# Six-axis camera robot arm on a wheeled pedestal

**Who needs it**
- Hire firms that film guests at events. The arm swings a camera along taught paths, the same way every time.
- Dealers set it up and repair it on site.

**What it must do**
- Six powered axes. It carries 5 kg, centred up to 100 mm from the tool face, at 922 mm reach (shoulder axis to last wrist axis).
- Every axis: at least 160°/s and ±140°.
- Taught paths repeat within 0.5 mm at the tool face.
- With the tool pointing level, its face works anywhere from 900 to 1,600 mm above the floor.
- No stop may tip it, even with full load at full stretch. The arm must not drop when power fails.

**Where it works**
- Indoors on flat floors, among guests and drinks. The arm is sealed to IP54, with no cable outside it.
- It rolls through a doorway 750 mm wide. Total mass is at most 100 kg.
- Power units can be exchanged with the arm in place.

**What it must fit**
- Tool face to ISO 9409-1-50-4-M6.
- Action cameras with two 3 mm mounting fingers and an M5 screw.
- At the tool: 24 V, 1 A.
- Dealers' own stands: the arm's base takes four M8 screws and two 8 mm dowels on a 132 mm circle.
- Mains 230 V through IEC 60320 C14, with 1,500 W for the drives. Network by RJ45.
- An emergency stop that the operator can hold at least 4 m away.

**Making it**
- 300 a year.
- We are a machine and sheet-metal shop. This volume can't carry hardened dies, and fitters build each machine by hand.

The designer's answer:

## What 5 kg at 922 mm asks of the joints

The payload alone puts 5 × 9.81 × 0.922 = 45 N m on the shoulder. I estimate 66 N m more from the links, so a level arm asks 111 N m, and about 116 with the wrist stretched.

At the first wrist axis the payload's lever is √(102² + 200²) = 225 mm, which gives 11.0 N m. The wrist's own parts bring that to 12.2 N m.

These two loads are ten to one, so I use two joint sizes: large for base, shoulder and elbow, small for the three wrist axes.

## Choices that shape the machine

| Choice | Taken | Rejected | Why it loses |
|---|---|---|---|
| Links | Upper arm 140 mm beside the base axis, forearm back in its plane | Both links in one plane | At 140° of elbow travel, links 84 and 74 mm wide overlap out to 115 mm from the axis, far past the joint's 58 mm radius |
| Reducer | Strain wave, 100:1 | Planetary with 3 arcmin of play | 3 arcmin at 922 mm is 0.8 mm; the limit is 0.5 |
| Base | Outriggers that slide | Fixed base 730 mm wide, ballasted to 100 kg | Wheels stand 300 mm out: 105 × 9.81 × 0.30 = 309 N m, against an estimated 326 when one large drive gives its peak |

Side by side, the upper arm's tube and the forearm pass with 140 − 42 − 37 = 61 mm between them. The lengths are 425 mm to the elbow, 395 to the wrist and 102 to the last axis: 922 mm.

The deck stands 712 mm up and the shoulder 212 above it. An upright arm then holds a level tool at 712 + 212 + 922 = 1,846 mm.

The cabinet's corner sets the foot's height. With the shoulder at 140°, the middle of the upper arm comes down to the deck's level 212 × tan 40° = 178 mm in front of the base axis and 140 beside it, so √(178² + 140²) = 226 mm away. The slanting tube takes 50 of that and passes at 176 mm; the corner reaches out to 164. On a foot 60 mm lower the tube would come in to 141 mm and strike the corner.

## Keeping four wheels on the floor

The outriggers lie on the diagonals with a castor 552 mm out. With every wheel swivelled inward, the tipping edge is 374 mm from the middle. With the machine counted at only 90 kg, it and the payload resist with 95 × 9.81 × 0.374 = 349 N m. The shoulder joint hands the stand up to 150 N m, and a side force 924 mm above the floor. I estimate that force at 180 N in a stop on the brakes alone, which asks 316 N m, and at 190 N with one large drive at its peak, which asks 326. Castors 512 mm out would resist with only 322.

That margin is thin, so the controller limits the acceleration of heavy loads and ramps down before the brakes close. Software alone isn't enough: still longer outriggers must put the castors further out, by a length still to be worked out with all large drives or brakes acting at once and a real margin on top. To pass the doorway they must then slide in further.

Drawn out, the stand is 891 mm wide. For a doorway the four tie bars come off and the outriggers slide in by 150 mm, which makes it 680 mm. The frame's screws under the base plate are countersunk for this: socket heads would end the slide at about 121 mm and leave the stand 720 mm wide, with 15 mm a side in the doorway.

## One joint, built twice

From the output inward, each joint has a flange, crossed roller bearing, gear, frameless motor, brake, encoders and drive board, all round a hollow tube.

| | Large | Small |
|---|---|---|
| Worst static load, N m | 116 | 12.2 |
| Motor at the output, N m | 1.75 × 100 × 0.74 = 130 | 0.42 × 100 × 0.74 = 31 |
| Gear: nominal / average limit / peak, N m | 87 / 140 / 204 | 10 / 14 / 36 |
| Drive peak, N m | 150 | 28 |
| Brake at the output, N m | 1.5 × 100 = 150 | 0.25 × 100 = 25 |
| Crossed roller bearing, mm | 60 × 90 × 13 | 30 × 55 × 10 |

The large motor's 3,000 rpm gives 180°/s, and the small joints are driven to the same speed. In both sizes the static load exceeds the gear's nominal torque, so gear life depends on how often the arm works fully loaded and stretched. It must be worked out from the hire firms' duty cycle, which is still to be asked for.

At full stretch, 180°/s moves the last wrist axis at π × 0.922 = 2.9 m/s. Among guests that calls for safety scanners on the plinth, wired into the stop circuit, that halt the arm before anyone is within reach; their range follows from the measured stopping time.

One bore in the gear case holds the whole bearing, and another centres gear ring and motor. The bearing ring keeps clear of the housing, so only the gear case locates the module there.

The large output flange has a 4 mm web between its 70 mm seal track and its 80 mm bore. A static tilting moment of 116 N m gives 116,000 / (π × 35²) = 30 N/mm at the track. Over 5 mm of web, held at both edges, that bends it to about 28 MPa, and even the 316 N m that a stop brings to the floor, more than the flange gets, to about 77. R1.5 fillets ease both corners.

An 18-bit encoder reads the output itself: one count is 2π × 922 / 262,144 = 0.02 mm at full reach.

## Seven cores through hollow joints

Power, release line and data run from board to board through bores of 16 and 8 mm. Fixed guides of 13 and 6 mm keep the harness off the turning tubes' ends. The large rail plugs are 11.4 mm across the corners and pass the 13 mm guides. Wrist plugs can't pass 6 mm, so each wrist's lead gets its last housings after threading and stays with its joint.

With 1,500 W for the drives and 36 W for the tool, the 48 V rail carries 32 A through two plugs in parallel. That is 16 A each on a 15 A rating with a 30 A peak, so full power is for moments only. Three large joints at peak and full speed would want 2,100 W; the controller plans within 1,500.

## Pieces and how they are made

| Pieces | Material | Process | What it asks of the shape |
|---|---|---|---|
| Joint housings, forearm | Aluminium A356 | Sand cast, machined | Cored ways; stock on machined faces |
| Gear cases, bearing rings, motor housings, end shields, caps | Aluminium 6061-T6 | Turned, drilled | Round steps reached from the ends |
| Output and wrist flanges | Aluminium 7075-T6 | Turned, drilled | Hard-anodised seal track |
| Output hubs, input shafts | Steel 42CrMo4 | Turned; shaft seats ground | Shoulders beside the seats |
| Cable tubes | Stainless steel 304 | Sawn tube, ground | One outside diameter |
| Cable guides | Acetal | Turned | Round |
| Upper arm, two sleeves | Aluminium 6061-T6 | Sawn tube; turned sleeves, bonded and dowelled | Constant section |
| Foot, tool end, camera holder | Aluminium 6061-T6 | Turned, milled | Open pockets |
| White rings | Silicone | Moulded | Inside narrows one way, so it leaves its core |
| Cabinet, plinth | Steel S235, 2 mm | Laser cut, rolled, welded | Generous corners |
| Base plate, outriggers, tie bars | Steel S235, 10 and 8 mm | Laser cut; base plate countersunk | Flat |

None of these needs a hardened die. The upper arm is 84 × 3 tube: the payload makes it sag about 0.25 mm at the wrist (EI = 4.4 × 10¹⁰ N mm²), the same on every pass.

Motors, gears, bearings, brakes, encoders, castors, power supply and control box are bought.

## Standing, sealing and holding the camera

The foot's four M8 screws sit in open pockets. Its second dowel hole is a slot, so two dowels don't fight over their spacing. The deck's seat is faced after welding.

Lip seals close the outputs, and O-rings the caps and link spigots, except at the upper arm's two ends, where the white rings alone seal. Two ways in are still open: the tool flange's screw and dowel holes run through into the tool housing, which calls for a sealing disc under the flange, and the base joint's cable tube opens into the fan-cooled pedestal, which calls for a grommet. Stretched silicone bands and rings cover the radial link screws.

The camera fork has three 3 mm fingers with 3.1 mm gaps. The outer two thin to 1.5 mm near their roots, so the thumb screw can close them. It suits action cameras only; a 5 kg load bolts to the tool flange.

## Building it and getting back in

1. The gear's cup is screwed to the output hub and meshed with the gear ring in the open. The wave generator is eased in while its shaft turns.
2. Gear case, bearing, brake, encoders and board follow. The module then slides into its housing.
3. The arm grows outward from the foot. A key pin at each socket lets a link go on one way only, and the harness is plugged joint by joint.
4. Caps unscrew with a face spanner and expose the drive boards. Supply and control box stand on edge behind a 173 × 303 mm doorway and come out through it.

## Check against the brief

| Target | Verdict |
|---|---|
| 5 kg at 922 mm, six axes | To be tested: the drives hold it, with 116 of 130 N m and 12.2 of 14 at the wrist, but both loads exceed the gears' nominal torque, and the bearings' moment ratings are still to be confirmed |
| 160°/s, ±140° | Met: 180°/s. The joints turn ±160° at the elbow and ±175° elsewhere, and with the shoulder at 140° the upper arm passes the cabinet's corner by 12 mm. Limits are in software, which must also keep the arm off itself and its stand |
| Repeats within 0.5 mm | To be tested on the wheeled stand |
| Level tool, 900 to 1,600 mm | Met: up to 1,846 mm, and down past 900 with the arm stretched forward and dipping slightly from its 924 mm high shoulder |
| No tipping | Not met as drawn, and to be tested: about 349 N m, against 316 for a stop and 326 for one large drive's peak. All three large drives at peak together could briefly lift a castor |
| Arm holds without power | Met at rest: brakes hold 150 and 25 N m against loads of 116 and 12.2. Not shown for a power cut in mid-move: how far a loaded arm, lowering at 180°/s, runs on must be worked out, and the brakes enlarged if that is too far |
| IP54 | Not met as drawn: tool flange and base cable tube must be sealed first, then to be tested |
| No cable outside the arm | Met |
| 750 mm doorway | Met as drawn: 680 mm, tie bars off. To be checked again with still longer outriggers |
| 100 kg | To be weighed: about 97 kg as drawn, and the open points add to it |
| Units exchanged with the arm on | Met: 254 and 269 mm long with their ears, through a doorway 303 mm high |
| Tool face, finger mount, base pattern | Met: four M6 on 50 mm with a 63 mm rim and 31.5 mm recess; 3.1 mm gaps and an M5 screw; four M8 and two 8 mm dowels on 132 mm |
| 24 V, 1 A at the tool | Met: 1.5 A |
| C14, RJ45, 1,500 W | Met: the supply gives 2,000 W. Brakes and joint electronics take 72 W of it, the tool 36 and the control box an estimated 30, so a 1,500 W supply would leave the drives about 1,360. The rail plugs and the 30 A fuse allow full power for moments only, and that is enough: an arm brakes or lowers for about half of each cycle, so even 32 A in the other half heats them like 32 × √½ = 23 A, or 11 a plug |
| Stop at 4 m | Met: 5 m lead |
| 300 a year without hardened dies | Met |

## Open points

The model that follows has none of these yet. All hold up its release:

- a still wider stance
- guest detection
- seals at the tool flange and the base joint's cable tube

Together they have about 2.5 kg to spend. Gear life and the brakes' run-on must be worked out before release too.

design.py (build123d, millimetres) builds the pieces and their assembly, and ends with product, the parts list, where each made piece names the folder of its shop programs. Its other words: bodies: what moves as one, the first standing still; joins: how the copies of a body hold; joints: a tree, each at 0 in the pose drawn; stops: copies that meet at the end of a range; couples: gears, screws, belts and cables; cables: drawn only; order: each copy with the way it comes from, and how far; show: about six seconds of the product at work; beside: lies by the product; yearly: how many are made in a year; spec: the ratings, loads, sizes and flows of such a product; drives: what moves each axis; tools: tool points with their payload; unit: two parts of one bought reducer or screw. Part 1 of 4:

FILE: design.py
"""Six-axis camera arm, 5 kg at 922 mm, on a wheeled pedestal."""

import math
from collections import defaultdict
from types import SimpleNamespace

from build123d import *


# ---------------------------------------------------------------- axes
DECK = 712  # floor to the face that the arm stands on
SHOULDER_HEIGHT = 212  # deck to J2; with J2 at 140 degrees the upper arm clears the cabinet's corner
UPPER_ARM = 425  # J2 to J3
FOREARM = 395  # J3 to J4
ARM_OFFSET = 140  # the upper arm runs this far beside J1 and the forearm
WRIST_OFFSET = 130  # forearm to J5
WRIST = 102  # J4 to J6
TOOL_FACE = 100  # J5 to the tool flange
POSE = (-2, 41, 48, -88, -95, 0)  # from the arm upright with the tool along the shoulder axis
TRAVEL = (175, 175, 160, 175, 175, 175)  # each way from there
SPEED = 180  # degrees a second
RATIO = 100

# ---------------------------------------------------------------- plugs
# All are keyed and lie flat on their boards. body: the socket's length, width and height; plug: how far the mated plug stands out of it, and its width;
# legs: from the row of pins to the socket's back; cups: solder cups in their sleeves; core: over the PTFE of its wires
RAIL_PLUG = SimpleNamespace(name="Rail plug", body=(9, 11.3, 5.2), plug=(6.5, 10.2), legs=4.1, cups=4, pitch=5, core=2.1, poles=("GND", "+48V"))  # Amass XT30PW-M, XT30U-F
WRIST_PLUG = SimpleNamespace(name="Wrist rail plug", body=(7.6, 12, 2), plug=(2, 11), legs=0, cups=0, pitch=2, core=1.3, poles=("+48V", "+48V", "GND", "GND"))  # Pico-Lock 2.0
BUS_PLUG = SimpleNamespace(name="Bus plug", body=(6.1, 8.3, 2), plug=(1.5, 7.3), legs=0, cups=0, pitch=1.5, core=0.9, poles=("RELEASE", "CAN_H", "CAN_L"))  # Pico-Lock 1.5
LARGE_MOTOR_PLUG = SimpleNamespace(name="Large motor plug", body=(9, 13.4, 5.3), plug=(6.5, 12.4), legs=4.2, cups=4, pitch=3.5, core=1.6,
                                   poles=("PHASE_C", "PHASE_B", "PHASE_A"))  # Amass MR30PW-M, MR30-FB
SMALL_MOTOR_PLUG = SimpleNamespace(name="Small motor plug", body=(7.6, 16, 2), plug=(2, 15), legs=0, cups=0, pitch=2, core=1.1,
                                   poles=("PHASE_A", "PHASE_B", "PHASE_C", None, "WINDING", "GND"))  # Pico-Lock 2.0
THERMISTOR_PLUG = SimpleNamespace(name="Thermistor plug", body=(4.1, 7, 4.3), plug=(2.5, 5), legs=0.2, cups=0, pitch=1.25, core=0.7, poles=("WINDING", "GND", None))  # JST GH
BRAKE_PLUG = SimpleNamespace(name="Brake plug", body=(4.1, 5.8, 4.3), plug=(2.5, 3.8), legs=0.2, cups=0, pitch=1.25, core=1, poles=("BRAKE", "RELEASE"))  # JST GH
TOOL_PLUG = SimpleNamespace(name="Tool lead plug", body=(6.1, 15.8, 2), plug=(1.5, 14.8), legs=0, cups=0, pitch=1.5, core=0.9,
                            poles=("ANALOGUE_OUT", "ANALOGUE_IN", "IN_2", "IN_1", "OUT_2", "OUT_1", "GND", "+24V"))  # Pico-Lock 1.5
LEG_D, LEG_HOLE, CUP_D = 1.6, 1.9, 3.2  # of the Amass plugs


def facing(x, y, heading):
    """A plug's place on its board: where its cores leave it, and which way."""
    return Pos(x, y, 0) * Rot(0, 0, heading)


def inward(r, angle):
    """The place of a plug whose cores leave toward the board's middle."""
    return Rot(0, 0, angle) * facing(r, 0, 180)


# ---------------------------------------------------------------- joints: three large, three small
LARGE = SimpleNamespace(
    name="Large",
    d=116, back=82, front=63, branch=76, gap=1, blend=3,  # housing: barrel, its three ends from where the axes cross, and the blend of its branch
    cap=3, cap_seat=105, cap_thread=102, cap_bore=96,  # thread and seal of the cap
    room=103, mouth=107, land=90.2, land_w=11, passage=88,  # bores of the housing
    socket=96, socket_depth=16, spigot_bore=80, band_d=108, band_w=13.5,  # link joint under the band
    link_m=5, link_n=12, link_l=14, link_in=6.5, key=(5, 10), key_in=10.5,  # its radial screws, and the pin that clocks it
    race=(60, 90, 13), race_pitch=74.2, race_in=8, race_floor=3, shoulder=66,  # crossed roller bearing
    seal=(70, 78, 5), rim=3.5, ring_pilot=3.5,  # lip seal, and the ring that holds it and is centred on the gear case's collar
    mount_m=4, mount_n=12, mount_pcd=99, mount_l=30, ring_l=16,  # every third screw holds the ring, the others the module
    out_m=5, out_n=8, out_pcd=50, out_l=25, out_floor=5, out_pin=(5, 10), out_pin_pcd=50, out_pin_fit=-0.02,  # screws and dowel of the output flange
    web_root=1.5,  # fillets where the output flange's web meets seal track and spigot
    gear=25, cup_d=63, cup_wall=0.6, cup_l=22, boss=(20, 40, 4.5), clamp_t=2,  # flexspline
    cup_m=6, cup_n=8, cup_pcd=30, cup_l_screw=16, cup_pins=2,  # its screws and dowels
    spline_d=85, spline_w=10, spline_m=4, spline_n=16, spline_pcd=75, spline_l=25,  # circular spline
    case_d=90, case_bore=84, case_floor=7, cup_room=66.5, skirt=12,  # gear case, whose floor passes over the output hub
    stator=(51, 70, 25), coil=5, stator_rim=2, rotor_bore=40, motor_d=76, nose=14.5,  # frameless motor
    ball=(25, 37, 7), ball_name="6805", ball_split=28.8, shaft_bore=20,  # input shaft and its bearings
    clip=(22.9, 1.2), clip_w=3, clip_lug=4.4, clip_edge=2.2,  # DIN 471 circlip that takes the wave generator's thrust
    brake_w=11, brake_pcd=62, magnet_d=46, index_d=30, reader_d=52, reader_plug=19,  # brake, encoder rings and their reader
    tube=(16, 18), guide_bore=13, bend=18, lane=46.5, fan=36, lead=4, lead_r=30, lead_turns=(7.2, 7.2),  # cable ways
    board_d=88, board_hole=22, notches=((41, 50, -20, 20), (33, 50, 19.5, 50), (17.5, 50, -50, -28), (-50, -26, -50, -28.5)),  # drive board; x and y from, to
    tube_plugs=[(RAIL_PLUG, inward(14.5, 180)), (RAIL_PLUG, inward(14.5, 140)), (BUS_PLUG, inward(24, 60))],
    wrist_plugs=[(WRIST_PLUG, inward(14, 92))],  # behind the fuse; only J3 uses it
    branch_plugs=[(RAIL_PLUG, facing(38.5, -3.5, 0)), (RAIL_PLUG, facing(38.5, 11, 0)), (BUS_PLUG, facing(32.5, 24.5, 0))],
    motor_plugs=[(LARGE_MOTOR_PLUG, facing(16, -33, 0)), (THERMISTOR_PLUG, facing(24.5, -27, -90))], brake_plug=facing(-29, -27, -90),
    rated=130, peak=150, gear_limits=(87, 140, 204),  # N m; the gear's are for its full life at 2000 rpm, on average and at peak
)
SMALL = SimpleNamespace(
    name="Small",
    d=75, back=64, front=49.5, branch=52, gap=0.5, blend=2,
    cap=2.5, cap_seat=69.5, cap_thread=67, cap_bore=62,
    room=68, mouth=69, land=57, land_w=10, passage=55,
    socket=62, socket_depth=11, spigot_bore=49, band_d=70, band_w=12,
    link_m=3, link_n=10, link_l=10, link_in=5.5, key=(3, 8), key_in=7.5,
    race=(30, 55, 10), race_pitch=41.5, race_in=6.5, race_floor=2.5, shoulder=37,
    seal=(37, 47, 4), rim=3, ring_pilot=3,
    mount_m=3, mount_n=9, mount_pcd=63, mount_l=25, ring_l=14,
    out_m=4, out_n=6, out_pcd=22, out_l=20, out_floor=3.5, out_pin=(2, 8), out_pin_pcd=24.6, out_pin_fit=0.02,  # this dowel is bonded, so that it doesn't swell the bearing's seat beside it
    web_root=1,
    gear=14, cup_d=35.2, cup_wall=0.4, cup_l=18.5, boss=(11, 23, 3), clamp_t=1.5,
    cup_m=4, cup_n=6, cup_pcd=17, cup_l_screw=10, cup_pins=0,
    spline_d=50, spline_w=6, spline_m=3, spline_n=8, spline_pcd=44, spline_l=16,
    case_d=56, case_bore=51, case_floor=4.5, cup_room=38, skirt=4.5,
    stator=(35, 50, 14), coil=4, stator_rim=1.6, rotor_bore=26, motor_d=56, nose=5,
    ball=(17, 26, 5), ball_name="6803", ball_split=19.9, shaft_bore=12,
    clip=(15.2, 1), clip_w=2.2, clip_lug=3.7, clip_edge=1.7,
    brake_w=11, brake_pcd=43, magnet_d=33, index_d=19, reader_d=36, reader_plug=13,
    tube=(8, 9), guide_bore=6, bend=11, lane=31, fan=19, lead=3, lead_r=21, lead_turns=(10.2, 5.5),
    board_d=56, board_hole=13, notches=((23, 50, -4.5, 50), (0, 50, -50, -20.5), (-50, -20.5, 3, 7.5)),
    tube_plugs=[(WRIST_PLUG, inward(9.5, 148)), (BUS_PLUG, inward(9.5, 86))],
    wrist_plugs=[],
    branch_plugs=[(WRIST_PLUG, facing(22.5, 0.5, 0)), (BUS_PLUG, facing(22, 13, 0))],
    motor_plugs=[(SMALL_MOTOR_PLUG, facing(6.8, -20, -90))], brake_plug=facing(-22.5, 1.5, 90),
    rated=14, peak=28, gear_limits=(10, 14, 36),
)
LEAD_IN = 0.5  # chamfer of bores and spigots
SLIP = 0.04  # off a spigot that is pushed home by hand
TRUE = 0.01  # play of the H6/h5 seats that centre gear, motor and crossed roller bearing
BOND = 0.05  # play of a bonded seat
TUBE_BOND = 0.1  # of a bonded cable tube or bush
NIP = 0.15  # air behind a flange that clamps a bearing's ring, so that the screws bear on the ring
TIGHT = 0.01  # on a ground journal
CAM_PRESS = 0.02  # on the ground seat for the wave generator's H6 bore
DOWEL_PRESS = 0.02  # off the hole that keeps a dowel
DOWEL_PLAY = 0.02  # on the hole or notch that finds it
SNUG = 0.03  # play of a hub or bearing that is set with retaining compound
LINK_PLAY = 0.03  # off a link's spigot, H6/g5; the radial screws close it with a sixth of their pull, and grip with the rest
TIP_RELIEF = 0.3  # a spigot that seats on its shoulder ends this far over the socket's floor
FLAT = 0.7  # drives the wave generator and the brake disc
STRETCH = 0.022  # silicone rings are made this much under their seats
AIR_GAP = 0.6
STANDOFF, POST_D, POST_PILOT = 8, 6, (5, 1)  # the reader's three posts carry the drive board
RING_OUT, READ_GAP, READER_T = 2.5, 0.5, 2.2  # encoder: brake to the rings' faces, air gap, reader
READER_PLUG = (6, 3.5, STANDOFF - RING_OUT - READ_GAP - READER_T)
GUIDE_WALL, GUIDE_CLEAR = 1.5, 0.6  # of the cable guide's nose in the reader
BUSH_L, BUSH_PLAY = 6, 0.06  # plain bush that centres the cable tube's tail in the input shaft
HEAT_BLOCK, HEAT_BLOCK_AT, PADS = (20, 12), (-5, -18.5), (2, 0.8)  # from a large joint's bridge to its cap
BOARD_T = 1.6
LEAST_BEND = 4  # radius of a core; thick ones take three diameters
CAP_SPIGOT, CAP_LAND, CAP_PITCH = 12, 6, 1
SPANNER_PIN = 3  # two holes in each cap for a face spanner
CORD, GROOVE_W, LINK_GROOVE = 1.5, 2, 2.3  # O-rings of caps and link joints
GREASE_CORD, GREASE_GROOVE, PILOT_GROOVE = 1, 1.3, 2.2  # O-rings at both ends of the gear's grease room
RING_CLEAR = 0.4  # the bearing ring stays clear of the housing's bore: the gear case alone centres the module there
FELT_W = 3  # keeps the gear's grease from brake and encoders
SINK = 0.25  # a countersunk head lies this far under a round face
DOWEL = 3  # clocks each module in its housing, the tube's sleeves and the tool flange
CUP_PIN, CUP_PIN_PCD, CUP_PIN_PLAY = (4, 10), 33, 0.1  # the hub's recess alone centres the cup; these dowels stop it if its screws slip

# ---------------------------------------------------------------- foot, links, tool end
FOOT_D, FOOT_FLANGE, FOOT_CONE, FOOT_BORE = 149, 20, 62, 100
FOOT_PCD, FOOT_M, FOOT_DOWEL = 132, 8, 8
FOOT_SLOT, FOOT_DOWEL_IN = 10, 9  # the second dowel has a slot
POCKET_W, POCKET_R, POCKET_BACK, POCKET_SEAT = 38, 9, 58.5, 11.5
TUBE_D, TUBE_WALL = 84, 3  # upper arm
SLEEVE_L, SLEEVE_LIP, SLEEVE_PLAY = 24, 2, 0.4
RING_L, RING_STRAIGHT, RING_TIP = 25, 8, 90  # white rings
ELBOW_THROAT, ELBOW_FULLNESS, ELBOW_WALL = 7, 2.6, 4
TOOL_PILOT, TOOL_PCD, TOOL_RECESS, TOOL_RECESS_DEPTH, TOOL_PROUD, TOOL_T = 63, 50, 31.5, 6.5, 6.5, 12  # ISO 9409-1-50-4-M6
TOOL_FIX_PCD, TOOL_BORE, TOOL_THROAT, TOOL_KEY_IN = 53, 46, 32, 5
TOOL_BOARD_Z, TOOL_BOARD_D, TOOL_BOARD_PCD, TOOL_SOCKET_Z = 20, 45, 38, 30
TOOL_HARNESS_PLUGS = [(WRIST_PLUG, inward(3.5, 180)), (BUS_PLUG, inward(5, 0))]  # under the tool board
TOOL_PLUG_AT = facing(0, 7, 90)
HOLDER_D, HOLDER_T, HOLDER_BOSS, HOLDER_H = 72, 9, 58, 20
SHOE_L, SHOE_W, SHOE_T, SHOE_CORNER, SHOE_SCREWS = 62, 46, 16, 11, 46
SHOE_BLOCK, SHOE_SLOT, SHOE_SLOTS = (34, 40, 12), (26, 6, 5), 24
STEM_DROP, STEM_L, STEM_IN = 6, 76, 12
FORK_H, FORK_L, FINGER, FINGER_GAP, FINGER_R = 28, 45, 3, 3.1, 7.5  # action camera finger mount
FINGER_L, FORK_BOSS, THUMB_L = 25, (12, 5), 20  # boss for the thread
WAIST_L, WAIST_T, WAIST_FROM = 10, 1.5, 21  # the outer fingers are thinned at their roots, so that the thumb screw shuts them
CAMERA = (54, 74, 30)
CAMERA_BACK = 22  # pivot to the camera's cage

# ---------------------------------------------------------------- pedestal
SHEET = 2
CASTOR_H, CASTOR_AT, CASTOR_HOLES = 90, 552, (52, 62)
WHEEL_D, WHEEL_W, WHEEL_TRAIL = 65, 25, 16
CASTOR_HEADINGS = (-45, 135, -45, -45)
LEG_T, LEG_W, LEG_FROM, LEG_TO, LEG_R = 8, 90, 230, 592, 12  # outriggers, along the diagonals
SLOT_W, MID_SLOT, SIDE_SLOT, SIDE_SLOT_AT = 9, (250, 505), (270, 474), 30
WING_SCREWS = (270, 330)
TIE_W, TIE_L, TIE_AT, TIE_R, TIE_SCREW = 58, 612, 348, 20, 444
BASE_Z, BASE_T = CASTOR_H + LEG_T, 10
PLINTH_W, PLINTH_TOP_W, PLINTH_R = 528, 458, 50
PLINTH_KNEE, PLINTH_TOP = 152, 254
PLINTH_OPENING, PLINTH_TAB, PLINTH_TAB_X = 320, (44, 26), -40  # the tab carries the earth stud
PORT_W, PORT_H, PORT_Z = 165, 30, 126  # opening in the skirt for the leads
LUG, LUG_X = (30, 24), 130
CABINET_W, CABINET_TOP_W, CABINET_R, CABINET_Z = 360, 248, 28, 263
RIM_D, RIM_WALL, RIM_R, RIM_GAP = 12, 1.5, 21, 1  # the tube that rounds the cabinet's lower edge
HANDLE, HANDLE_CUT, HANDLE_DEPTH, HANDLE_Z = (122, 64), (104, 46), 25, 600
HANDLE_WALL, BACKING_L, HANDLE_SCREWS = 1.6, 72, 44  # a steel channel behind each handle takes the lift
DOOR, DOOR_Z, DOOR_GAP = (170, 300), 440, 1.5
PIVOT_IN, PIVOT_DEPTH, LOCK_AT, STOP_BAR = 8, 6, -58, (20, 60, 13.5)  # inside of the door
DECK_W, DECK_T, DECK_HOLE, DECK_NOTCH = 232, 12, 60, (12, 96)  # the notches pass the handles' channels
LID_STUDS, LID_STUD_L = (100, 196), 25  # hold the cabinet on the deck
POST, POST_WALL, POST_AT = 30, 2, 95
SOLE_W, SOLE_WINDOW, SOLE_SCREWS = 240, 150, (45, 100)
PANEL_W, PANEL_T, PANEL_FROM, PANEL_TO = 200, 4, 190, 590
SUPPLY, SUPPLY_X, SUPPLY_SCREWS = (63, 230, 127), 28, (44, 242)
CONTROL, CONTROL_X, CONTROL_SCREWS = (44.5, 245, 180), -42, (28, 257)
EAR, EAR_T = 12, 2  # both units stand on edge behind the doorway, and are unscrewed and drawn out through it
CLIP_X, CLIP_Z, CLIP_BORE, CLIP_ARM = 88, (210, 350), 7, 10  # hold the mains cores
INLET_X, INLET_W, INLET_H, INLET_FOOT, INLET_Z = -232, 170, 46, 32, 21
INLET_AT, INLET_CUT, INLET_SCREWS = 40, (47.5, 27.5), 140
NETWORK_AT, NETWORK_D = -36, 22
STOP_X, STOP_Z, STOP_D = 60, 130, 16  # socket of the stop button, in the back of the skirt
BUTTON_XY, STOP_LEAD, COIL_R, COIL_TURNS = (140, 520), 4, 118, 8  # the button box and its 5 m lead, laid down behind the pedestal
LOCK_L = 16

# ---------------------------------------------------------------- threads: pitch, clearance hole, socket head, key
PITCH = {2.5: 0.45, 3: 0.5, 4: 0.7, 5: 0.8, 6: 1, 8: 1.25}
CLEAR = {2.5: 2.7, 3: 3.4, 4: 4.5, 5: 5.5, 6: 6.6, 8: 9}
HEAD = {2.5: 4.5, 3: 5.5, 4: 7, 5: 8.5, 6: 10, 8: 13}
KEY = {2.5: 2, 3: 2.5, 4: 3, 5: 4, 6: 5, 8: 6}
TAP_DRILL = {2.5: 2.05, 3: 2.5, 4: 3.3, 5: 4.2, 6: 5, 8: 6.8}
LOCK_WASHER = {4: (4.3, 7, 0.5), 5: (5.3, 9, 0.6), 6: (6.4, 10, 0.7)}  # bore, outside, thickness
SUNK_HEAD = 2.24  # ISO 10642, times the thread

UP = (Align.CENTER, Align.CENTER, Align.MIN)
DOWN = (Align.CENTER, Align.CENTER, Align.MAX)
FLIP = Rot(180, 0, 0)


# ================================================================ features
def frame(origin, z, x):
    return Plane(origin, x, z).location


def spaced(n, start=0):
    return [start + k * 360 / n for k in range(n)]


def on_circle(pcd, angles, z, rear=False):
    """Mouths of holes on a bolt circle; their z points out of the metal."""
    return [Rot(0, 0, a) * Pos(pcd / 2, 0, z) * (FLIP if rear else Location()) for a in angles]


def on_rim(d, angles, z):
    """Mouths of radial holes."""
    return [Rot(0, 0, a) * Pos(d / 2, 0, z) * Rot(0, 90, 0) for a in angles]


def on_grid(dx, dy, z=0):
    return [Pos(i * dx / 2, j * dy / 2, z) for i in (-1, 1) for j in (-1, 1)]


def lifted(places, by):
    return [at * Pos(0, 0, by) for at in places]


def section(*corners):
    """Half section of a round piece, from corners (diameter, z) or (diameter, z, chamfer)."""
    spots, points = [Vector(c[0] / 2, 0, c[1]) for c in corners], []
    for k, (corner, p) in enumerate(zip(corners, spots)):
        sides = (spots[k - 1], spots[(k + 1) % len(spots)])
        points += [p + (q - p).normalized() * corner[2] for q in sides] if len(corner) > 2 else [p]
    return Face(Wire.make_polygon(points))


def ring_section(bore, outside, z0, z1):
    return section((bore, z0), (outside, z0), (outside, z1), (bore, z1))


def round_corners(part, radius, *corners):
    """Fillets a round piece at corners (diameter, z) of its section."""
    circles = part.edges().filter_by(GeomType.CIRCLE)
    fillet([edge for edge in circles for corner in corners if math.dist((2 * edge.radius, edge.arc_center.Z), corner) < 0.01], radius)


def holes(places, d, depth):
    with Locations(*places):
        Cylinder(d / 2, depth, align=DOWN, mode=Mode.SUBTRACT)


def blind_threads(places, m, depth):
    """Tapped holes, drilled three pitches deeper."""
    holes(places, m, depth)
    holes(places, TAP_DRILL[m], depth + 3 * PITCH[m])


def dowel_holes(places, d, depth):
    """Reamed blind, and drilled 1 deeper."""
    holes(places, d, depth)
    holes(places, round(d - 0.2, 1), depth + 1)


def countersunk_holes(places, m, depth):
    mouth = SUNK_HEAD * m / 2 + SINK
    for at in places:
        cutter = section((0, -depth), (CLEAR[m], -depth), (CLEAR[m], CLEAR[m] / 2 - mouth), (2 * mouth + 0.4, 0.2), (0, 0.2))
        revolve(at * Rot(0, 0, 20) * cutter, Axis(at), mode=Mode.SUBTRACT)


def groove_root(seat, cord=CORD):
    """An O-ring that seals in a bore of this diameter is squeezed a fifth."""
    return seat - 1.6 * cord


def o_ring_bore(seat, cord=CORD):
    return math.floor(groove_root(seat, cord))


def cut_groove(seat, middle, cord=CORD, width=GROOVE_W):
    revolve(ring_section(groove_root(seat, cord), seat, middle - width / 2, middle + width / 2), Axis.Z, mode=Mode.SUBTRACT)


def plug_length(p):
    """From its row of pins to where the cores leave."""
    return p.legs + p.body[0] + p.plug[0] + p.cups


def poles(p):
    """The net of each pole, and how far it lies beside the plug's middle."""
    return [(net, p.pitch * (k - (len(p.poles) - 1) / 2)) for k, net in enumerate(p.poles)]


def lay_out(s):
    """Levels and hole patterns of a joint. z = 0 is the housing's output end, +z the output, +x the branch."""
    s.end = s.cap - s.front - s.back
    s.cap_groove = s.end + 2.5
    s.race_top = -s.race_in
    s.race_back = s.race_top - s.race[2]
    s.seat = s.race_back - s.race_floor
    s.land_back = s.seat - s.land_w
    s.pilot_end = s.race_top - 2
    s.hub_top = s.pilot_end - NIP
    s.ring_back = s.race_top - s.ring_pilot
    s.case_top = s.ring_back - NIP
    s.collar_d = s.race[1] + 2 * GREASE_GROOVE
    s.gland = s.race_top - 0.8 * GREASE_CORD  # top of the gear case's collar: the ring squeezes the O-ring on it a fifth
    s.boss_top = s.seat + 1
    s.boss_back = s.boss_top - s.boss[2]
    s.spline_top = s.boss_top - s.cup_l
    s.spline_back = s.spline_top - s.spline_w
    s.cam_top = s.spline_top - 0.5
    s.clip_top = s.cam_top + s.clip[1] + 0.1
    s.shaft_top = s.clip_top + s.clip_edge
    s.ball_top = s.spline_back - 1.5
    s.wall_back = s.ball_top - s.ball[2]
    s.stack_top = s.wall_back - 1 - s.coil
    s.stack_back = s.stack_top - s.stator[2]
    s.shield_top = s.stack_back - s.coil - 1
    s.shield_w = s.ball[2] + 2
    s.shield_back = s.shield_top - s.shield_w
    s.motor_end = s.shield_back - 1.5
    s.rear_ball = s.shield_top - s.ball[2]
    s.washer_seat = s.rear_ball - 0.5
    s.brake_back = s.shield_back - s.brake_w
    s.board_z = s.brake_back - STANDOFF
    s.tail = s.brake_back + 1
    s.disc_back = s.tail + 3.5
    s.tube_end = s.brake_back - RING_OUT  # and the faces of both encoder rings
    s.reader_back = s.board_z + READER_PLUG[2]
    s.guide_nose = s.guide_bore + 2 * GUIDE_WALL
    s.shield_d = s.stator[1] + 1
    s.shaft_end = s.ball[0] - 1  # diameter under wave generator, brake hub and magnet ring
    s.abutment = s.ball_split - 0.4  # touches a ball bearing's inner ring only
    s.ball_stop = s.ball[1] - 3.5  # and this its outer ring
    s.link_d = s.d - 1
    s.plugs = [*s.tube_plugs, *s.wrist_plugs, *s.branch_plugs, *s.motor_plugs, (BRAKE_PLUG, s.brake_plug)]
    circle = spaced(s.mount_n, 180 / s.mount_n)
    s.mount_holes = on_circle(s.mount_pcd, [a for k, a in enumerate(circle) if k % 3 != 1], s.race_top)
    s.ring_holes = on_circle(s.mount_pcd, circle[1::3], s.race_top)
    s.land_holes = lifted(s.mount_holes, s.seat - s.race_top)
    s.dowel_hole = on_circle(s.mount_pcd, [0], s.seat)
    s.out_holes = on_circle(s.out_pcd, spaced(s.out_n), s.out_floor)
    s.cup_holes = on_circle(s.cup_pcd, spaced(s.cup_n, 180 / s.cup_n), s.boss_top, rear=True)
    s.out_pin_hole = on_circle(s.out_pin_pcd, [180 / s.out_n], s.hub_top)
    s.flange_pin_hole = on_circle(s.out_pin_pcd, [180 / s.out_n], s.pilot_end, rear=True)
    s.out_pin_in, s.out_pin_out = 0.6 * s.out_pin[1], 0.4 * s.out_pin[1] + 0.5
    s.cup_pin_holes = on_circle(CUP_PIN_PCD, spaced(s.cup_pins), s.boss_top)
    s.spline_holes = on_circle(s.spline_pcd, spaced(s.spline_n), s.spline_top + s.case_floor)
    s.motor_holes = on_circle(s.spline_pcd, spaced(s.spline_n), s.spline_back)
    s.shield_holes = on_rim(s.motor_d, spaced(3), s.shield_top - s.shield_w / 2)
    s.shield_threads = lifted(s.shield_holes, (s.shield_d - s.motor_d) / 2)
    s.brake_holes = on_circle(s.brake_pcd, spaced(3, 60), s.shield_back, rear=True)
    s.post_holes = on_circle(s.brake_pcd, spaced(3, 30), s.brake_back, rear=True)
    s.lead_hole = on_circle(2 * s.lead_r, [90], s.shield_back, rear=True)
    s.link_angles = spaced(s.link_n, 180 / s.link_n)
    s.socket_holes = on_rim(s.band_d, s.link_angles, -s.link_in)  # from the socket's mouth
    s.key_hole = on_rim(s.band_d, [0], -s.key_in)
    s.notch = s.socket_depth - s.key_in + s.key[0] / 2 + 0.5  # from the spigot's tip
    s.spanner_holes = on_circle(s.cap_seat - SPANNER_PIN, spaced(2), s.end - s.cap, rear=True)
    s.spanner_depth = s.cap - 0.5
    s.branch_end = frame((s.branch, 0, -s.front), (1, 0, 0), (0, 0, 1))
    s.board_at = Pos(0, 0, s.board_z) * FLIP
    s.board_top = s.board_at * Pos(0, 0, BOARD_T)


lay_out(LARGE)
lay_out(SMALL)


def spigot_length(s, shoulder):
    return s.socket_depth - (TIP_RELIEF if shoulder else 0)


def spigot_holes(s, root):
    """Radial threads of a spigot that starts at z = root."""
    return on_rim(s.socket, s.link_angles, root + s.link_in)


def cut_socket(s, mouth):
    """The socket that takes the next link's spigot, with its screws, its key pin and the step for the band."""
    revolve(mouth * section((0, 0), (s.socket + 2 * LEAD_IN, 0), (s.socket, -LEAD_IN), (s.socket, -s.socket_depth), (0, -s.socket_depth)), Axis(mouth), mode=Mode.SUBTRACT)
    revolve(mouth * ring_section(s.band_d, s.d + 2, -s.band_w, 0), Axis(mouth), mode=Mode.SUBTRACT)
    countersunk_holes([mouth * at for at in s.socket_holes], s.link_m, (s.band_d - s.socket) / 2 + 1)
    holes([mouth * at for at in s.key_hole], s.key[0] - DOWEL_PRESS, (s.band_d - s.socket) / 2 + 1)


def cut_notch(s, tip):
    """The notch in a spigot's tip that slides over the socket's key pin: a link goes on one way only."""
    with Locations(tip):
        Box(s.socket / 2 + 1, s.key[0] + DOWEL_PLAY, s.notch, align=(Align.MIN, Align.CENTER, Align.MAX), mode=Mode.SUBTRACT)


# ================================================================ joint housings and caps
def branch_passage(s):
    """Cored way from the barrel into the branch; its flat leaves the land whole."""
    with BuildPart() as way:
        with Locations(s.branch_end):
            Cylinder(s.passage / 2, s.branch, align=DOWN)
        split(bisect_by=Plane.XY.offset(s.land_back - 1), keep=Keep.BOTTOM)
    return way.part


def housing_skin(s, stock=0):
    with BuildPart() as skin:
        with Locations((0, 0, stock)):
            Cylinder(s.d / 2, 2 * stock - s.end, align=DOWN, rotation=(0, 0, 180))
        with Locations(s.branch_end * Pos(0, 0, stock)):
            Cylinder(s.link_d / 2, s.branch + stock, align=DOWN, rotation=(0, 0, 180))
        fillet(skin.edges().filter_by(GeomType.BSPLINE), s.blend)
    return skin.part


def housing(s):
    thread_top = s.end + CAP_SPIGOT
    with BuildPart() as tee:
        add(housing_skin(s))
        revolve(section(
            (0, 0), (s.mouth + 2 * LEAD_IN, 0), (s.mouth, -LEAD_IN), (s.mouth, s.seat), (s.land, s.seat, 0.3), (s.land, s.land_back),
            (s.room, s.land_back, 1), (s.room, thread_top), (s.cap_thread, thread_top), (s.cap_thread, s.end + CAP_LAND),
            (s.cap_seat, s.end + CAP_LAND), (s.cap_seat, s.end + 0.8), (s.cap_seat + 0.6, s.end), (0, s.end)), Axis.Z, mode=Mode.SUBTRACT)
        add(branch_passage(s), mode=Mode.SUBTRACT)
        cut_socket(s, s.branch_end)
        holes(s.land_holes, s.mount_m, s.land_w + 1)
        holes(s.dowel_hole, DOWEL - DOWEL_PRESS, s.land_w + 1)
    return tee.part


def cap(s):  # screwed home on a greased thread with a face spanner, and kept there by its O-ring
    land, top = s.cap_seat - 0.1, s.end + CAP_SPIGOT
    with BuildPart() as lid:
        revolve(section(
            (0, s.end - s.cap), (s.d, s.end - s.cap), (s.d, s.end, 0.3), (land, s.end), (land, s.cap_groove + 2, 0.3), (s.cap_thread, s.cap_groove + 2),
            (s.cap_thread, top, 0.7), (s.cap_bore, top, 0.3), (s.cap_bore, s.end), (0, s.end)), Axis.Z)
        cut_groove(s.cap_seat, s.cap_groove)
        fillet(lid.edges().filter_by(GeomType.CIRCLE).sort_by(Axis.Z)[0], 1.5)
        holes(s.spanner_holes, SPANNER_PIN, s.spanner_depth)
    return lid.part


def o_ring(bore, cord=CORD):
    with BuildPart() as ring:
        Torus((bore + cord) / 2, cord / 2)
    return ring.part


def stretched_over(d):
    return round((1 - STRETCH) * d, 1)


def seam_band(s):
    with BuildPart() as band:
        revolve(ring_section(stretched_over(s.band_d), s.link_d, -s.band_w, -0.3), Axis.Z)
    return band.part


# ================================================================ joint modules
def gear_case(s):  # its skirt centres the motor, and leads the motor's heat to the housing's land through paste
    skirt, floor, spline, race = s.spline_back - s.skirt, s.spline_top + s.case_floor, s.spline_d + TRUE, s.race[1] + TRUE
    with BuildPart() as case:  # one bore carries the whole crossed roller bearing; the collar round it centres the bearing ring
        revolve(section(
            (s.mouth - SLIP, s.case_top, 0.3), (s.mouth - SLIP, s.seat, LEAD_IN), (s.case_d, s.seat), (s.case_d, skirt, LEAD_IN),
            (spline, skirt, LEAD_IN), (spline, s.spline_top), (s.cup_room, s.spline_top), (s.cup_room, floor), (s.case_bore, floor),
            (s.case_bore, s.race_back), (race, s.race_back), (race, s.gland, 0.3), (s.collar_d, s.gland), (s.collar_d, s.case_top)), Axis.Z)
        holes(s.mount_holes, CLEAR[s.mount_m], s.race_top - s.seat)
        holes(s.ring_holes, s.mount_m, s.race_top - s.seat)
        holes(lifted(s.dowel_hole, s.race_top - s.seat), DOWEL + 0.1, s.race_top - s.seat)
        holes(s.spline_holes, CLEAR[s.spline_m], s.case_floor)
    return case.part


def bearing_ring(s):  # its pilot slips over the gear case's collar; it touches the crossed roller's outer ring on its face only
    boss, rim, top = s.mount_pcd - HEAD[s.mount_m] - 1, s.race_top + s.rim, -0.5
    stop, outside, pilot = s.seal[1] - 2, s.mouth - RING_CLEAR, s.collar_d + SNUG
    with BuildPart() as ring:
        revolve(section(
            (boss, top, 0.3), (boss, rim), (outside, rim, 0.3), (outside, s.ring_back, 0.3), (pilot, s.ring_back, 0.3), (pilot, s.race_top), (stop, s.race_top),
            (stop, top - s.seal[2]), (s.seal[1], top - s.seal[2]), (s.seal[1], top, LEAD_IN)), Axis.Z)
        holes(lifted(s.mount_holes + s.ring_holes, s.rim), CLEAR[s.mount_m], s.rim + s.ring_pilot)
    return ring.part


def output_hub(s):
    bore, seat, recess = s.tube[1] + TUBE_BOND, s.race[0] - TRUE, s.boss[1] + TRUE
    with BuildPart() as hub:
        revolve(section(
            (seat, s.hub_top, LEAD_IN), (seat, s.race_back), (s.shoulder, s.race_back), (s.shoulder, s.seat, 0.3), (recess, s.seat, 0.3),
            (recess, s.boss_top), (bore, s.boss_top, 0.3), (bore, s.hub_top)), Axis.Z)
        holes(lifted(s.out_holes, s.hub_top - s.out_floor), s.out_m, s.hub_top - s.seat)
        holes(s.cup_holes, s.cup_m, s.hub_top - s.boss_top)
        dowel_holes(s.out_pin_hole, s.out_pin[0] + s.out_pin_fit, s.out_pin_in)
        if s.cup_pins:
            holes(lifted(s.cup_pin_holes, s.hub_top - s.boss_top), CUP_PIN[0] - DOWEL_PRESS, s.hub_top - s.boss_top)
    return hub.part


def flange_stub(s):
    """The corners that all output flanges share: cable bore, pilot in the bearing, seal track."""
    return [(s.tube[1], s.out_floor, LEAD_IN), (s.tube[1], s.pilot_end), (s.race[0] - SLIP, s.pilot_end, LEAD_IN), (s.race[0] - SLIP, s.race_top),
            (s.seal[0], s.race_top, LEAD_IN), (s.seal[0], s.gap)]


def output_flange(s, collar=0):
    root, spigot = s.gap + collar, s.socket - LINK_PLAY
    tip = root + spigot_length(s, collar)
    outside = [(s.d, s.gap, 0.3), (s.d, root, LEAD_IN), (spigot, root)] if collar else [(spigot, root, 0.3)]
    with BuildPart() as flange:
        revolve(section(*flange_stub(s), *outside, (spigot, tip, 0.8), (s.spigot_bore, tip, LEAD_IN), (s.spigot_bore, s.out_floor)), Axis.Z)
        round_corners(flange, s.web_root, (s.seal[0], s.gap), (s.spigot_bore, s.out_floor))
        holes(s.out_holes, CLEAR[s.out_m], s.out_floor - s.pilot_end)
        dowel_holes(s.flange_pin_hole, s.out_pin[0] + DOWEL_PLAY, s.out_pin_out)
        cut_groove(s.socket, root + LINK_GROOVE)
        cut_notch(s, Pos(0, 0, tip))
        holes(spigot_holes(s, root), s.link_m, (s.socket - s.spigot_bore) / 2 + s.web_root + 0.5)
    return flange.part


def cup_washer(s):
    with BuildPart() as washer:
        with BuildSketch():
            Circle(s.boss[1] / 2)
            Circle(s.boss[0] / 2, mode=Mode.SUBTRACT)
            with PolarLocations(s.cup_pcd / 2, s.cup_n, 180 / s.cup_n):
                Circle(CLEAR[s.cup_m] / 2, mode=Mode.SUBTRACT)
        extrude(amount=s.clamp_t)
    return washer.part


def cable_tube(s):  # ground h6 from end to end; bonded in the output hub while the bush at its tail holds it in line
    bore, outside = s.tube
    with BuildPart() as tube:
        revolve(section((bore, s.tube_end), (outside, s.tube_end, 0.3), (outside, s.hub_top), (bore, s.hub_top)), Axis.Z)
    return tube.part


def cable_guide(s):
    """Stands still in the drive board's hole and ends just short of the turning tube, whose wider mouth it shields: the harness touches only its bell."""
    bore, nose, pilot, flange = s.guide_bore / 2, s.guide_nose / 2, s.board_hole / 2 - 0.1, s.board_hole / 2 + 1.5
    top, tip, mouth = s.board_z - BOARD_T, s.reader_back + READER_T, pilot - 0.8
    throat = top + 1.7 * (mouth - bore)
    with BuildPart() as guide:
        with BuildSketch(Plane.XZ):
            with BuildLine():
                Polyline((mouth, top), (pilot, top), (pilot, s.board_z), (flange, s.board_z), (flange, s.reader_back), (nose, s.reader_back), (nose, tip),
                         (bore + 0.3, tip), (bore, tip - 0.3), (bore, throat))
                TangentArc((bore, throat), (mouth, top), tangent=(0, -1))
            make_face()
        revolve(axis=Axis.Z)
    return guide.part


HEAT_BLOCK_H = LARGE.board_z - BOARD_T - LARGE.end - sum(PADS)


def make_heat_block():
    with BuildPart() as block:
        Box(*HEAT_BLOCK, HEAT_BLOCK_H, align=UP)
    return block.part


def motor_thread(s):
    """Depth of the circular spline's threads in the motor housing; None where they run through its wall."""
    return s.spline_l - s.case_floor - s.spline_w + 1.5 if s.spline_pcd > s.stator[1] else None


def motor_housing(s):
    pilot, neck, seat = s.spline_d, s.spline_back - s.nose, s.stator[1] + BOND
    coil_room = s.stator[1] - s.stator_rim
    with BuildPart() as case:
        revolve(section(
            (pilot, s.spline_back, LEAD_IN), (pilot, neck), (s.motor_d, neck), (s.motor_d, s.motor_end, 0.3), (s.shield_d + TRUE, s.motor_end, LEAD_IN),
            (s.shield_d + TRUE, s.shield_top), (seat, s.shield_top), (seat, s.stack_top), (coil_room, s.stack_top), (coil_room, s.wall_back), (s.ball[1], s.wall_back, 0.3), (s.ball[1], s.ball_top),
            (s.ball_stop, s.ball_top), (s.ball_stop, s.spline_back)), Axis.Z)
        cut_groove(pilot, s.spline_back - PILOT_GROOVE, GREASE_CORD, GREASE_GROOVE)  # what seeps along either face of the circular spline ends here
        if motor_thread(s):
            blind_threads(s.motor_holes, s.spline_m, motor_thread(s))
        else:
            holes(s.motor_holes, s.spline_m, s.spline_back - s.wall_back)
        countersunk_holes(s.shield_holes, 3, 4)
    return case.part


def end_shield(s):
    with BuildPart() as shield:
        revolve(section(
            (s.shield_d, s.shield_top, 0.3), (s.shield_d, s.shield_back, 0.3), (s.ball_stop, s.shield_back), (s.ball_stop, s.washer_seat),
            (s.ball[1] + SNUG, s.washer_seat), (s.ball[1] + SNUG, s.shield_top, LEAD_IN)), Axis.Z)
        holes(s.brake_holes, 3, s.shield_w)
        holes(s.lead_hole, s.lead + 1.5, s.shield_w)
        blind_threads(s.shield_threads, 3, 6.5)
    return shield.part


def input_shaft(s, stock=0):
    end, journal, seat = s.shaft_end - SNUG, s.ball[0] + TIGHT + 2 * stock, s.rotor_bore - SNUG
    rear, cam = s.shield_top, s.shaft_end + CAM_PRESS + 2 * stock  # the cam's seat is ground with the journals
    collar, rotor_top, rotor_back = s.rotor_bore + 3, s.stack_top + 2, s.stack_back - 2
    with BuildPart() as shaft:
        revolve(section(
            (s.shaft_bore, s.shaft_top), (end, s.shaft_top, LEAD_IN), (end, s.clip_top), (s.clip[0], s.clip_top), (s.clip[0], s.cam_top), (cam, s.cam_top),
            (cam, s.ball_top), (journal, s.ball_top, 0.3), (journal, s.wall_back), (s.abutment, s.wall_back),
            (s.abutment, s.wall_back - 1), (collar, s.wall_back - 1, 0.3), (collar, rotor_top), (seat, rotor_top), (seat, rotor_back, LEAD_IN),
            (s.abutment, rotor_back), (s.abutment, rear), (journal, rear), (journal, s.rear_ball, 0.3), (end, s.rear_ball), (end, s.tail, LEAD_IN), (s.shaft_bore, s.tail)), Axis.Z)
        for z, side in ((s.ball_top, Align.MIN), (s.rear_ball, Align.MAX)):
            with Locations((s.shaft_end / 2 - FLAT, 0, z)):
                Box(2 * FLAT, end, 30, align=(Align.MIN, Align.CENTER, side), mode=Mode.SUBTRACT)
    return shaft.part


def drive_board(s):
    legs = [at * Pos(-plug_length(p), y, 0) for p, at in s.plugs if p.cups for _, y in poles(p)]
    with BuildPart() as board:
        with BuildSketch():
            Circle(s.board_d / 2)
            Circle(s.board_hole / 2, mode=Mode.SUBTRACT)
            for x0, x1, y0, y1 in s.notches:  # for the harness; and for the motor's and the brake's leads, which stay inside the board's circle
                with Locations(((x0 + x1) / 2, (y0 + y1) / 2)):
                    RectangleRounded(x1 - x0, y1 - y0, 1.5, mode=Mode.SUBTRACT)
            with PolarLocations(s.brake_pcd / 2, 3, -30):
                Circle(1.6, mode=Mode.SUBTRACT)
            with Locations(*legs):
                Circle(LEG_HOLE / 2, mode=Mode.SUBTRACT)
        extrude(amount=BOARD_T)
    return board.part


# ---------------------------------------------------------------- bought parts of the modules
def race_outer(s):
    p, h, mid = s.race_pitch + 0.5, s.race[2] / 4, (s.race_top + s.race_back) / 2
    with BuildPart() as ring:  # the V is the rollers' track
        revolve(section((p, s.race_back), (s.race[1], s.race_back, 0.6), (s.race[1], s.race_top, 0.6), (p, s.race_top), (p, mid + h), (p + 2 * h, mid), (p, mid - h)), Axis.Z)
    return ring.part


def race_inner(s):
    p, h, mid = s.race_pitch, s.race[2] / 4, (s.race_top + s.race_back) / 2
    with BuildPart() as ring:  # the crossed rollers are one ridge on this ring
        revolve(section((s.race[0], s.race_back, 0.6), (p - 0.5, s.race_back), (p - 0.5, mid - h), (p, mid - h), (p + 2 * h, mid), (p, mid + h),
                        (p - 0.5, mid + h), (p - 0.5, s.race_top), (s.race[0], s.race_top, 0.6)), Axis.Z)
    return ring.part


def lip_seal(s):
    bore, outside, width = s.seal[0] - 0.4, s.seal[1] + 0.2, s.seal[2]  # as sold, lip and rubber case press on their seats
    with BuildPart() as seal:
        revolve(section((outside, -0.5), (outside, -0.5 - width), (outside - 2.4, -0.5 - width), (outside - 2.4, -1.5), (bore + 3.4, -1.5),
                        (bore + 1.8, -width), (bore, -width), (bore, 0.5 - width), (bore + 2, -0.5)), Axis.Z)
    return seal.part


def flexspline(s):
    inside, lip = s.cup_d - 2 * s.cup_wall, s.spline_back + 0.5
    with BuildPart() as cup:  # drawn round and without its teeth
        revolve(section((s.boss[0], s.boss_top), (s.boss[1], s.boss_top), (s.boss[1], s.boss_back + s.cup_wall), (s.cup_d, s.boss_back + s.cup_wall, 0.5),
                        (s.cup_d, lip), (inside, lip), (inside, s.boss_back, 0.3), (s.boss[0], s.boss_back)), Axis.Z)
        holes([at * Pos(0, 0, s.boss[2]) for at in s.cup_holes], CLEAR[s.cup_m], s.boss[2])
        if s.cup_pins:
            holes(s.cup_pin_holes, CUP_PIN[0] + CUP_PIN_PLAY, s.boss[2])
    return cup.part


def circular_spline(s):
    with BuildPart() as ring:
        revolve(section((s.cup_d + 0.4, s.spline_top), (s.spline_d, s.spline_top, 0.4), (s.spline_d, s.spline_back, 0.4), (s.cup_d + 0.4, s.spline_back)), Axis.Z)
        holes(lifted(s.spline_holes, -s.case_floor), CLEAR[s.spline_m], s.spline_w)
    return ring.part


def hub_flat(s, z0, z1):
    """Makes a hub's bore a D that suits the input shaft."""
    with BuildSketch(Plane.XY.offset(z0)) as sliver:
        Circle(s.shaft_end / 2 + 0.2)
        split(bisect_by=Plane.YZ.offset(s.shaft_end / 2 - FLAT + SNUG))
    extrude(sliver.sketch, z1 - z0)

def wave_generator(s):
    outside, top, back = s.cup_d - 2 * s.cup_wall - 0.3, s.cam_top, s.spline_back + 0.5
    with BuildPart() as cam:  # the oval cam and its flexible bearing are drawn round
        revolve(section((s.shaft_end, top), (outside, top, 0.3), (outside, back), (s.abutment, back), (s.abutment, s.ball_top), (s.shaft_end, s.ball_top)), Axis.Z)
        for z0, z1 in ((top - 1, top), (back, back + 1)):
            revolve(ring_section(0.8 * outside, 0.94 * outside, z0, z1), Axis.Z, mode=Mode.SUBTRACT)
        hub_flat(s, s.ball_top, top)
    return cam.part


def circlip(s):
    inner = s.clip[0] / 2
    with BuildPart() as ring:
        with BuildSketch(Plane.XY.offset(s.cam_top)):
            with Locations((0, 0.2 * s.clip_w)):
                Circle(inner + 0.8 * s.clip_w)  # it thins toward its lugs
            Rectangle(3 * s.clip_lug, inner + s.clip_lug, align=(Align.CENTER, Align.MAX))
            Circle(inner + s.clip_lug, mode=Mode.INTERSECT)
            Circle(inner, mode=Mode.SUBTRACT)
            Rectangle(s.clip_lug, 2 * inner, align=(Align.CENTER, Align.MAX), mode=Mode.SUBTRACT)
            with PolarLocations(inner + s.clip_lug / 2, 2, -90 - math.degrees(s.clip_lug / inner), 2 * math.degrees(s.clip_lug / inner), endpoint=True):
                Circle(0.22 * s.clip_lug, mode=Mode.SUBTRACT)  # for the pliers
        extrude(amount=s.clip[1])
    return ring.part


def stator_stack(s):
    with BuildPart() as stack:
        revolve(ring_section(*s.stator[:2], s.stack_back, s.stack_top), Axis.Z)
        with Locations((0, 0, s.stack_back)), PolarLocations(s.stator[0] / 2, 18):
            Box(2.4, 1.2, s.stator[2], align=UP, mode=Mode.SUBTRACT)  # slot mouths
    return stack.part


def stator_windings(s):
    inner, outer = s.stator[0] + 2.6, s.stator[1] - 2 * s.stator_rim
    with BuildPart() as windings:
        for z, tip in ((s.stack_top, s.stack_top + s.coil), (s.stack_back, s.stack_back - s.coil)):
            revolve(section((inner, z), (outer, z), (outer, tip, 1.2), (inner, tip, 1.2)), Axis.Z)
    return windings.part


def rotor(s):
    outside = s.stator[0] - 2 * AIR_GAP
    with BuildPart() as ring:
        revolve(ring_section(s.rotor_bore, outside, s.stack_back - 2, s.stack_top + 2), Axis.Z)
        with Locations((0, 0, s.stack_back - 2)), PolarLocations(outside / 2, 20):
            Box(4, 0.5, s.stator[2] + 4, align=UP, mode=Mode.SUBTRACT)  # between the magnets
    return ring.part


def ball_inner(s):
    with BuildPart() as ring:  # the balls are left out
        revolve(ring_section(s.ball[0], s.ball_split, 0, s.ball[2]), Axis.Z)
    return ring.part


def ball_outer(s):
    with BuildPart() as ring:
        revolve(section((s.ball_split + 0.5, 0), (s.ball[1], 0, 0.3), (s.ball[1], s.ball[2], 0.3), (s.ball_split + 0.5, s.ball[2])), Axis.Z)
    return ring.part


def wave_washer(s):
    with BuildPart() as washer:  # 1.5 high when free; drawn flat in its 0.5 gap
        revolve(ring_section(s.ball_stop - 1, s.ball[1] - 0.5, s.washer_seat, s.rear_ball), Axis.Z)
    return washer.part


def brake_body(s):
    disc, bore = s.brake_pcd - 2 * s.lead - 4, s.index_d + 5
    with BuildPart() as body:
        revolve(section((bore, s.shield_back), (s.stator[1], s.shield_back, 0.3), (s.stator[1], s.brake_back, 0.3), (bore, s.brake_back)), Axis.Z)
        revolve(ring_section(s.abutment, disc + 1, s.shield_back - 4.2, s.shield_back - 1.8), Axis.Z, mode=Mode.SUBTRACT)  # between back plate and armature
        holes(lifted(s.brake_holes, s.brake_w), CLEAR[3], s.brake_w)
        holes(lifted(s.brake_holes, s.brake_w), 6, 3.5)
        holes(s.post_holes, 3, 7)
        holes(s.post_holes, *POST_PILOT)
        with Locations((0, s.lead_r - s.lead / 2 - 0.8, s.brake_back)):
            Box(9, 12, s.brake_w, align=(Align.CENTER, Align.MIN, Align.MIN), mode=Mode.SUBTRACT)  # way for the leads
    return body.part


def brake_disc(s):
    disc = s.brake_pcd - 2 * s.lead - 4
    with BuildPart() as hub:
        revolve(ring_section(s.shaft_end, s.abutment, s.disc_back, s.rear_ball), Axis.Z)
        revolve(ring_section(s.shaft_end, disc, s.shield_back - 4, s.shield_back - 2), Axis.Z)
        hub_flat(s, s.disc_back, s.rear_ball)
    return hub.part


# The rings' poles are 1.3 wide, so that their field falls to a tenth in each millimetre: it reaches the reader across the air gap,
# and not the other ring's sensors 3 away. The sensors read differences, and so ignore the brake's even field. Each ring is bonded against a gap gauge.
def motor_magnet(s):
    bore, cup, back = s.index_d + 2, s.index_d + 4, s.brake_back - 0.5
    with BuildPart() as ring:
        revolve(section((s.shaft_end, s.disc_back), (cup, s.disc_back), (cup, back), (s.magnet_d, back), (s.magnet_d, s.tube_end), (bore, s.tube_end),
                        (bore, s.tail), (s.shaft_end, s.tail)), Axis.Z)
    return ring.part


def output_magnet(s):
    with BuildPart() as ring:
        revolve(ring_section(s.tube[1] + SNUG, s.index_d, s.tube_end, s.tail - 0.5), Axis.Z)
    return ring.part


def encoder_reader(s):
    """Keeps the joint's zero, which is taught on the bench with the output flange's notch over the module's dowel hole."""
    with BuildPart() as reader:
        with BuildSketch(Plane.XY.offset(s.reader_back)):
            Circle(s.reader_d / 2)
            with PolarLocations(s.brake_pcd / 2, 3, 30):
                Rectangle(s.brake_pcd / 4, POST_D - 1, align=(Align.MAX, Align.CENTER))
            Circle((s.guide_nose + GUIDE_CLEAR) / 2, mode=Mode.SUBTRACT)
        extrude(amount=READER_T)
        with Locations(*s.post_holes):
            Cylinder(POST_D / 2, STANDOFF, align=UP)
            Cylinder((POST_PILOT[0] - SLIP) / 2, POST_PILOT[1] - 0.2, align=DOWN)
        holes(lifted(s.post_holes, STANDOFF), CLEAR[3], STANDOFF + POST_PILOT[1])
    return reader.part


def tube_bush(s):
    with BuildPart() as bush:
        revolve(section((s.tube[1] + BUSH_PLAY, 0), (s.shaft_bore - BOND, 0), (s.shaft_bore - BOND, BUSH_L), (s.tube[1] + BUSH_PLAY, BUSH_L, 0.5)), Axis.Z)
    return bush.part


def thermal_pad(thickness):
    with BuildPart() as pad:
        Box(*HEAT_BLOCK, thickness, align=UP)
    return pad.part


def felt_ring(s):
    free_bore = 1.5 * s.tube[1] - 0.5 * s.shaft_bore  # the cable tube squeezes it by a third
    with BuildPart() as ring:
        revolve(ring_section(free_bore, s.shaft_bore - BOND, -FELT_W, 0), Axis.Z)
    return ring.part


def lead_bush(s):
    with BuildPart() as bush:
        revolve(ring_section(s.lead, s.lead + 1.5 - TUBE_BOND, 0, s.shield_w), Axis.Z)
    return bush.part


def cable_bush(s):
    bore, outside = s.tube[1] - 2, s.tube[1] - TUBE_BOND
    with BuildPart() as bush:
        revolve(section((bore, s.pilot_end), (outside, s.pilot_end, 0.3), (outside, s.out_floor), (outside + 3, s.out_floor), (outside + 3, s.out_floor + 1.2),
                        (bore, s.out_floor + 1.2, 0.8)), Axis.Z)
    return bush.part


# Each plug is drawn in its socket, the two as one piece
def plug_pair(p, plugged=True):
    """A keyed socket that lies on z = 0, with its plug in it; the cores leave at x = 0, toward +x."""
    (length, width, height), (out, plug_w), pins = p.body, p.plug, -plug_length(p)
    with BuildPart() as pair:
        with Locations((pins + p.legs, 0, 0)):
            Box(length, width, height, align=(Align.MIN, Align.CENTER, Align.MIN))
        chamfer(pair.edges().filter_by(Axis.X).group_by(Axis.Z)[-1].sort_by(Axis.Y)[0], 0.5)  # the key
        with Locations((-p.cups - out, 0, height / 2)):
            if plugged:
                Box(out, plug_w, height - 0.1, align=(Align.MIN, Align.CENTER, Align.CENTER))
            else:
                Box(0.7 * length, plug_w - 1.2, 0.65 * height, align=(Align.MAX, Align.CENTER, Align.CENTER), mode=Mode.SUBTRACT)
        for _, y in poles(p) if p.cups else ():
            with Locations((pins, y, height / 2)):
                Box(LEG_D, LEG_D, LEG_D)
                Cylinder(0.45 * LEG_D, p.legs, rotation=(0, 90, 0), align=UP)
            with Locations((pins, y, height / 2)):
                Cylinder(0.45 * LEG_D, height / 2 + BOARD_T + 0.8, align=DOWN)
            if plugged:
                with Locations((-p.cups / 2, y, height / 2)):
                    Cylinder(CUP_D / 2, p.cups, rotation=(0, 90, 0))
    return pair.part


def upright_plug_pair(length, width, height):
    with BuildPart() as pair:
        Box(length, width, 0.7 * height, align=UP)
        Box(length - 1.2, width - 1.2, height, align=UP)
        chamfer(pair.edges().filter_by(Axis.Z).group_by(Axis.X)[0].sort_by(Axis.Y)[0], 0.5)  # the key
    return pair.part


# ---------------------------------------------------------------- standard parts
def socket_screw(m, length):
    with BuildPart() as screw:
        revolve(section((0, -length), (m, -length, 0.12 * m), (m, 0), (HEAD[m], 0), (HEAD[m], m, 0.1 * m), (0, m)), Axis.Z)
        with BuildSketch(Plane.XY.offset(m)):
            RegularPolygon(KEY[m] / 2, 6, major_radius=False)
        extrude(amount=-0.55 * m, mode=Mode.SUBTRACT)
    return screw.part


def sunk_screw(m, length):
    head = SUNK_HEAD * m
    with BuildPart() as screw:
        revolve(section((0, -length), (m, -length, 0.1 * m), (m, (m - head) / 2), (head, 0), (0, 0)), Axis.Z)
        with BuildSketch():
            RegularPolygon((m + 1) / 4, 6, major_radius=False)
        extrude(amount=-0.44 * m, mode=Mode.SUBTRACT)
    return screw.part


def lock_washer(m):
    bore, outside, thickness = LOCK_WASHER[m]
    with BuildPart() as washer:  # a ribbed cone, drawn flat as the screw presses it
        revolve(ring_section(bore, outside, 0, thickness), Axis.Z)
    return washer.part


def dowel(d, length):
    with BuildPart() as pin:
        revolve(section((0, 0), (d, 0, 0.1 * d), (d, length, 0.1 * d), (0, length)), Axis.Z)
    return pin.part


# ================================================================ foot and links
FOOT_H = SHOULDER_HEIGHT - LARGE.front - LARGE.gap
FOOT_MOUTH = Pos(0, 0, FOOT_H)
FOOT_BOLTS = on_circle(FOOT_PCD, spaced(4, 45), FOOT_FLANGE)
FOOT_DOWELS = on_circle(FOOT_PCD, spaced(2), 0, rear=True)


def make_foot():
    s = LARGE
    with BuildPart() as foot:
        revolve(section((FOOT_BORE, 0, 1), (FOOT_D, 0, LEAD_IN), (FOOT_D, FOOT_FLANGE), (s.d, FOOT_CONE), (s.d, FOOT_H), (s.passage, FOOT_H),
                        (s.passage, FOOT_CONE), (FOOT_BORE, FOOT_CONE - 12)), Axis.Z)
        cut_socket(s, FOOT_MOUTH)
        with BuildSketch(Plane.XY.offset(FOOT_FLANGE)):  # bolt pockets
            with PolarLocations(POCKET_BACK + POCKET_W / 2, 4, 45):
                RectangleRounded(POCKET_W, POCKET_W, POCKET_R)
        extrude(amount=FOOT_CONE - FOOT_FLANGE, mode=Mode.SUBTRACT)
        holes(FOOT_BOLTS, CLEAR[FOOT_M], FOOT_FLANGE)
        holes(FOOT_BOLTS, HEAD[FOOT_M] + 1, FOOT_FLANGE - POCKET_SEAT)
        holes(FOOT_DOWELS[:1], FOOT_DOWEL + 0.02, FOOT_DOWEL_IN)
        holes(FOOT_DOWELS[:1], FOOT_DOWEL - 0.2, FOOT_DOWEL_IN + 1)
        with BuildSketch():
            with Locations(FOOT_DOWELS[1].position):
                SlotOverall(FOOT_SLOT, FOOT_DOWEL + 0.06)
        extrude(amount=FOOT_DOWEL_IN, mode=Mode.SUBTRACT)
    return foot.part


TUBE_FROM = LARGE.branch - LARGE.socket_depth + SLEEVE_LIP
TUBE_SCREWS = LARGE.branch - LARGE.link_in, UPPER_ARM - LARGE.branch + LARGE.link_in
TUBE_HOLES = [at for z in TUBE_SCREWS for at in on_rim(TUBE_D, LARGE.link_angles, z)]
SLEEVE_HOLES = on_rim(LARGE.socket, LARGE.link_angles, -LARGE.link_in)
TUBE_PINS = [at for z in TUBE_SCREWS for at in on_rim(TUBE_D, [0], z)]
SLEEVE_PIN = on_rim(LARGE.socket, [180], -LARGE.link_in)
SLEEVE_TIP = Pos(0, 0, -LARGE.socket_depth) * FLIP


def make_upper_arm_tube():
    with BuildPart() as tube:
        revolve(ring_section(TUBE_D - 2 * TUBE_WALL, TUBE_D, TUBE_FROM, UPPER_ARM - TUBE_FROM), Axis.Z)
        holes(TUBE_HOLES, CLEAR[LARGE.link_m], TUBE_WALL + 1)  # for the tips of the link screws
        holes(TUBE_PINS, DOWEL + DOWEL_PLAY, TUBE_WALL + 1)  # dowels keep the bonded sleeves, and so J2 and J3, in line
    return tube.part


def make_tube_sleeve():
    s, bore = LARGE, TUBE_D + SLEEVE_PLAY
    foot, tip = -s.socket_depth, SLEEVE_L - s.socket_depth
    with BuildPart() as sleeve:
        revolve(section((TUBE_D - 2 * TUBE_WALL, foot, 0.3), (s.socket - LINK_PLAY, foot, 0.8), (s.socket - LINK_PLAY, 0), (TUBE_D + 4, tip), (bore, tip, LEAD_IN),
                        (bore, foot + SLEEVE_LIP), (TUBE_D - 2 * TUBE_WALL, foot + SLEEVE_LIP)), Axis.Z)
        holes(SLEEVE_HOLES, s.link_m, (s.socket - TUBE_D) / 2 + 0.5)
        holes(SLEEVE_PIN, DOWEL - DOWEL_PRESS, (s.socket - TUBE_D) / 2 + 0.5)
        cut_notch(s, SLEEVE_TIP)
    return sleeve.part
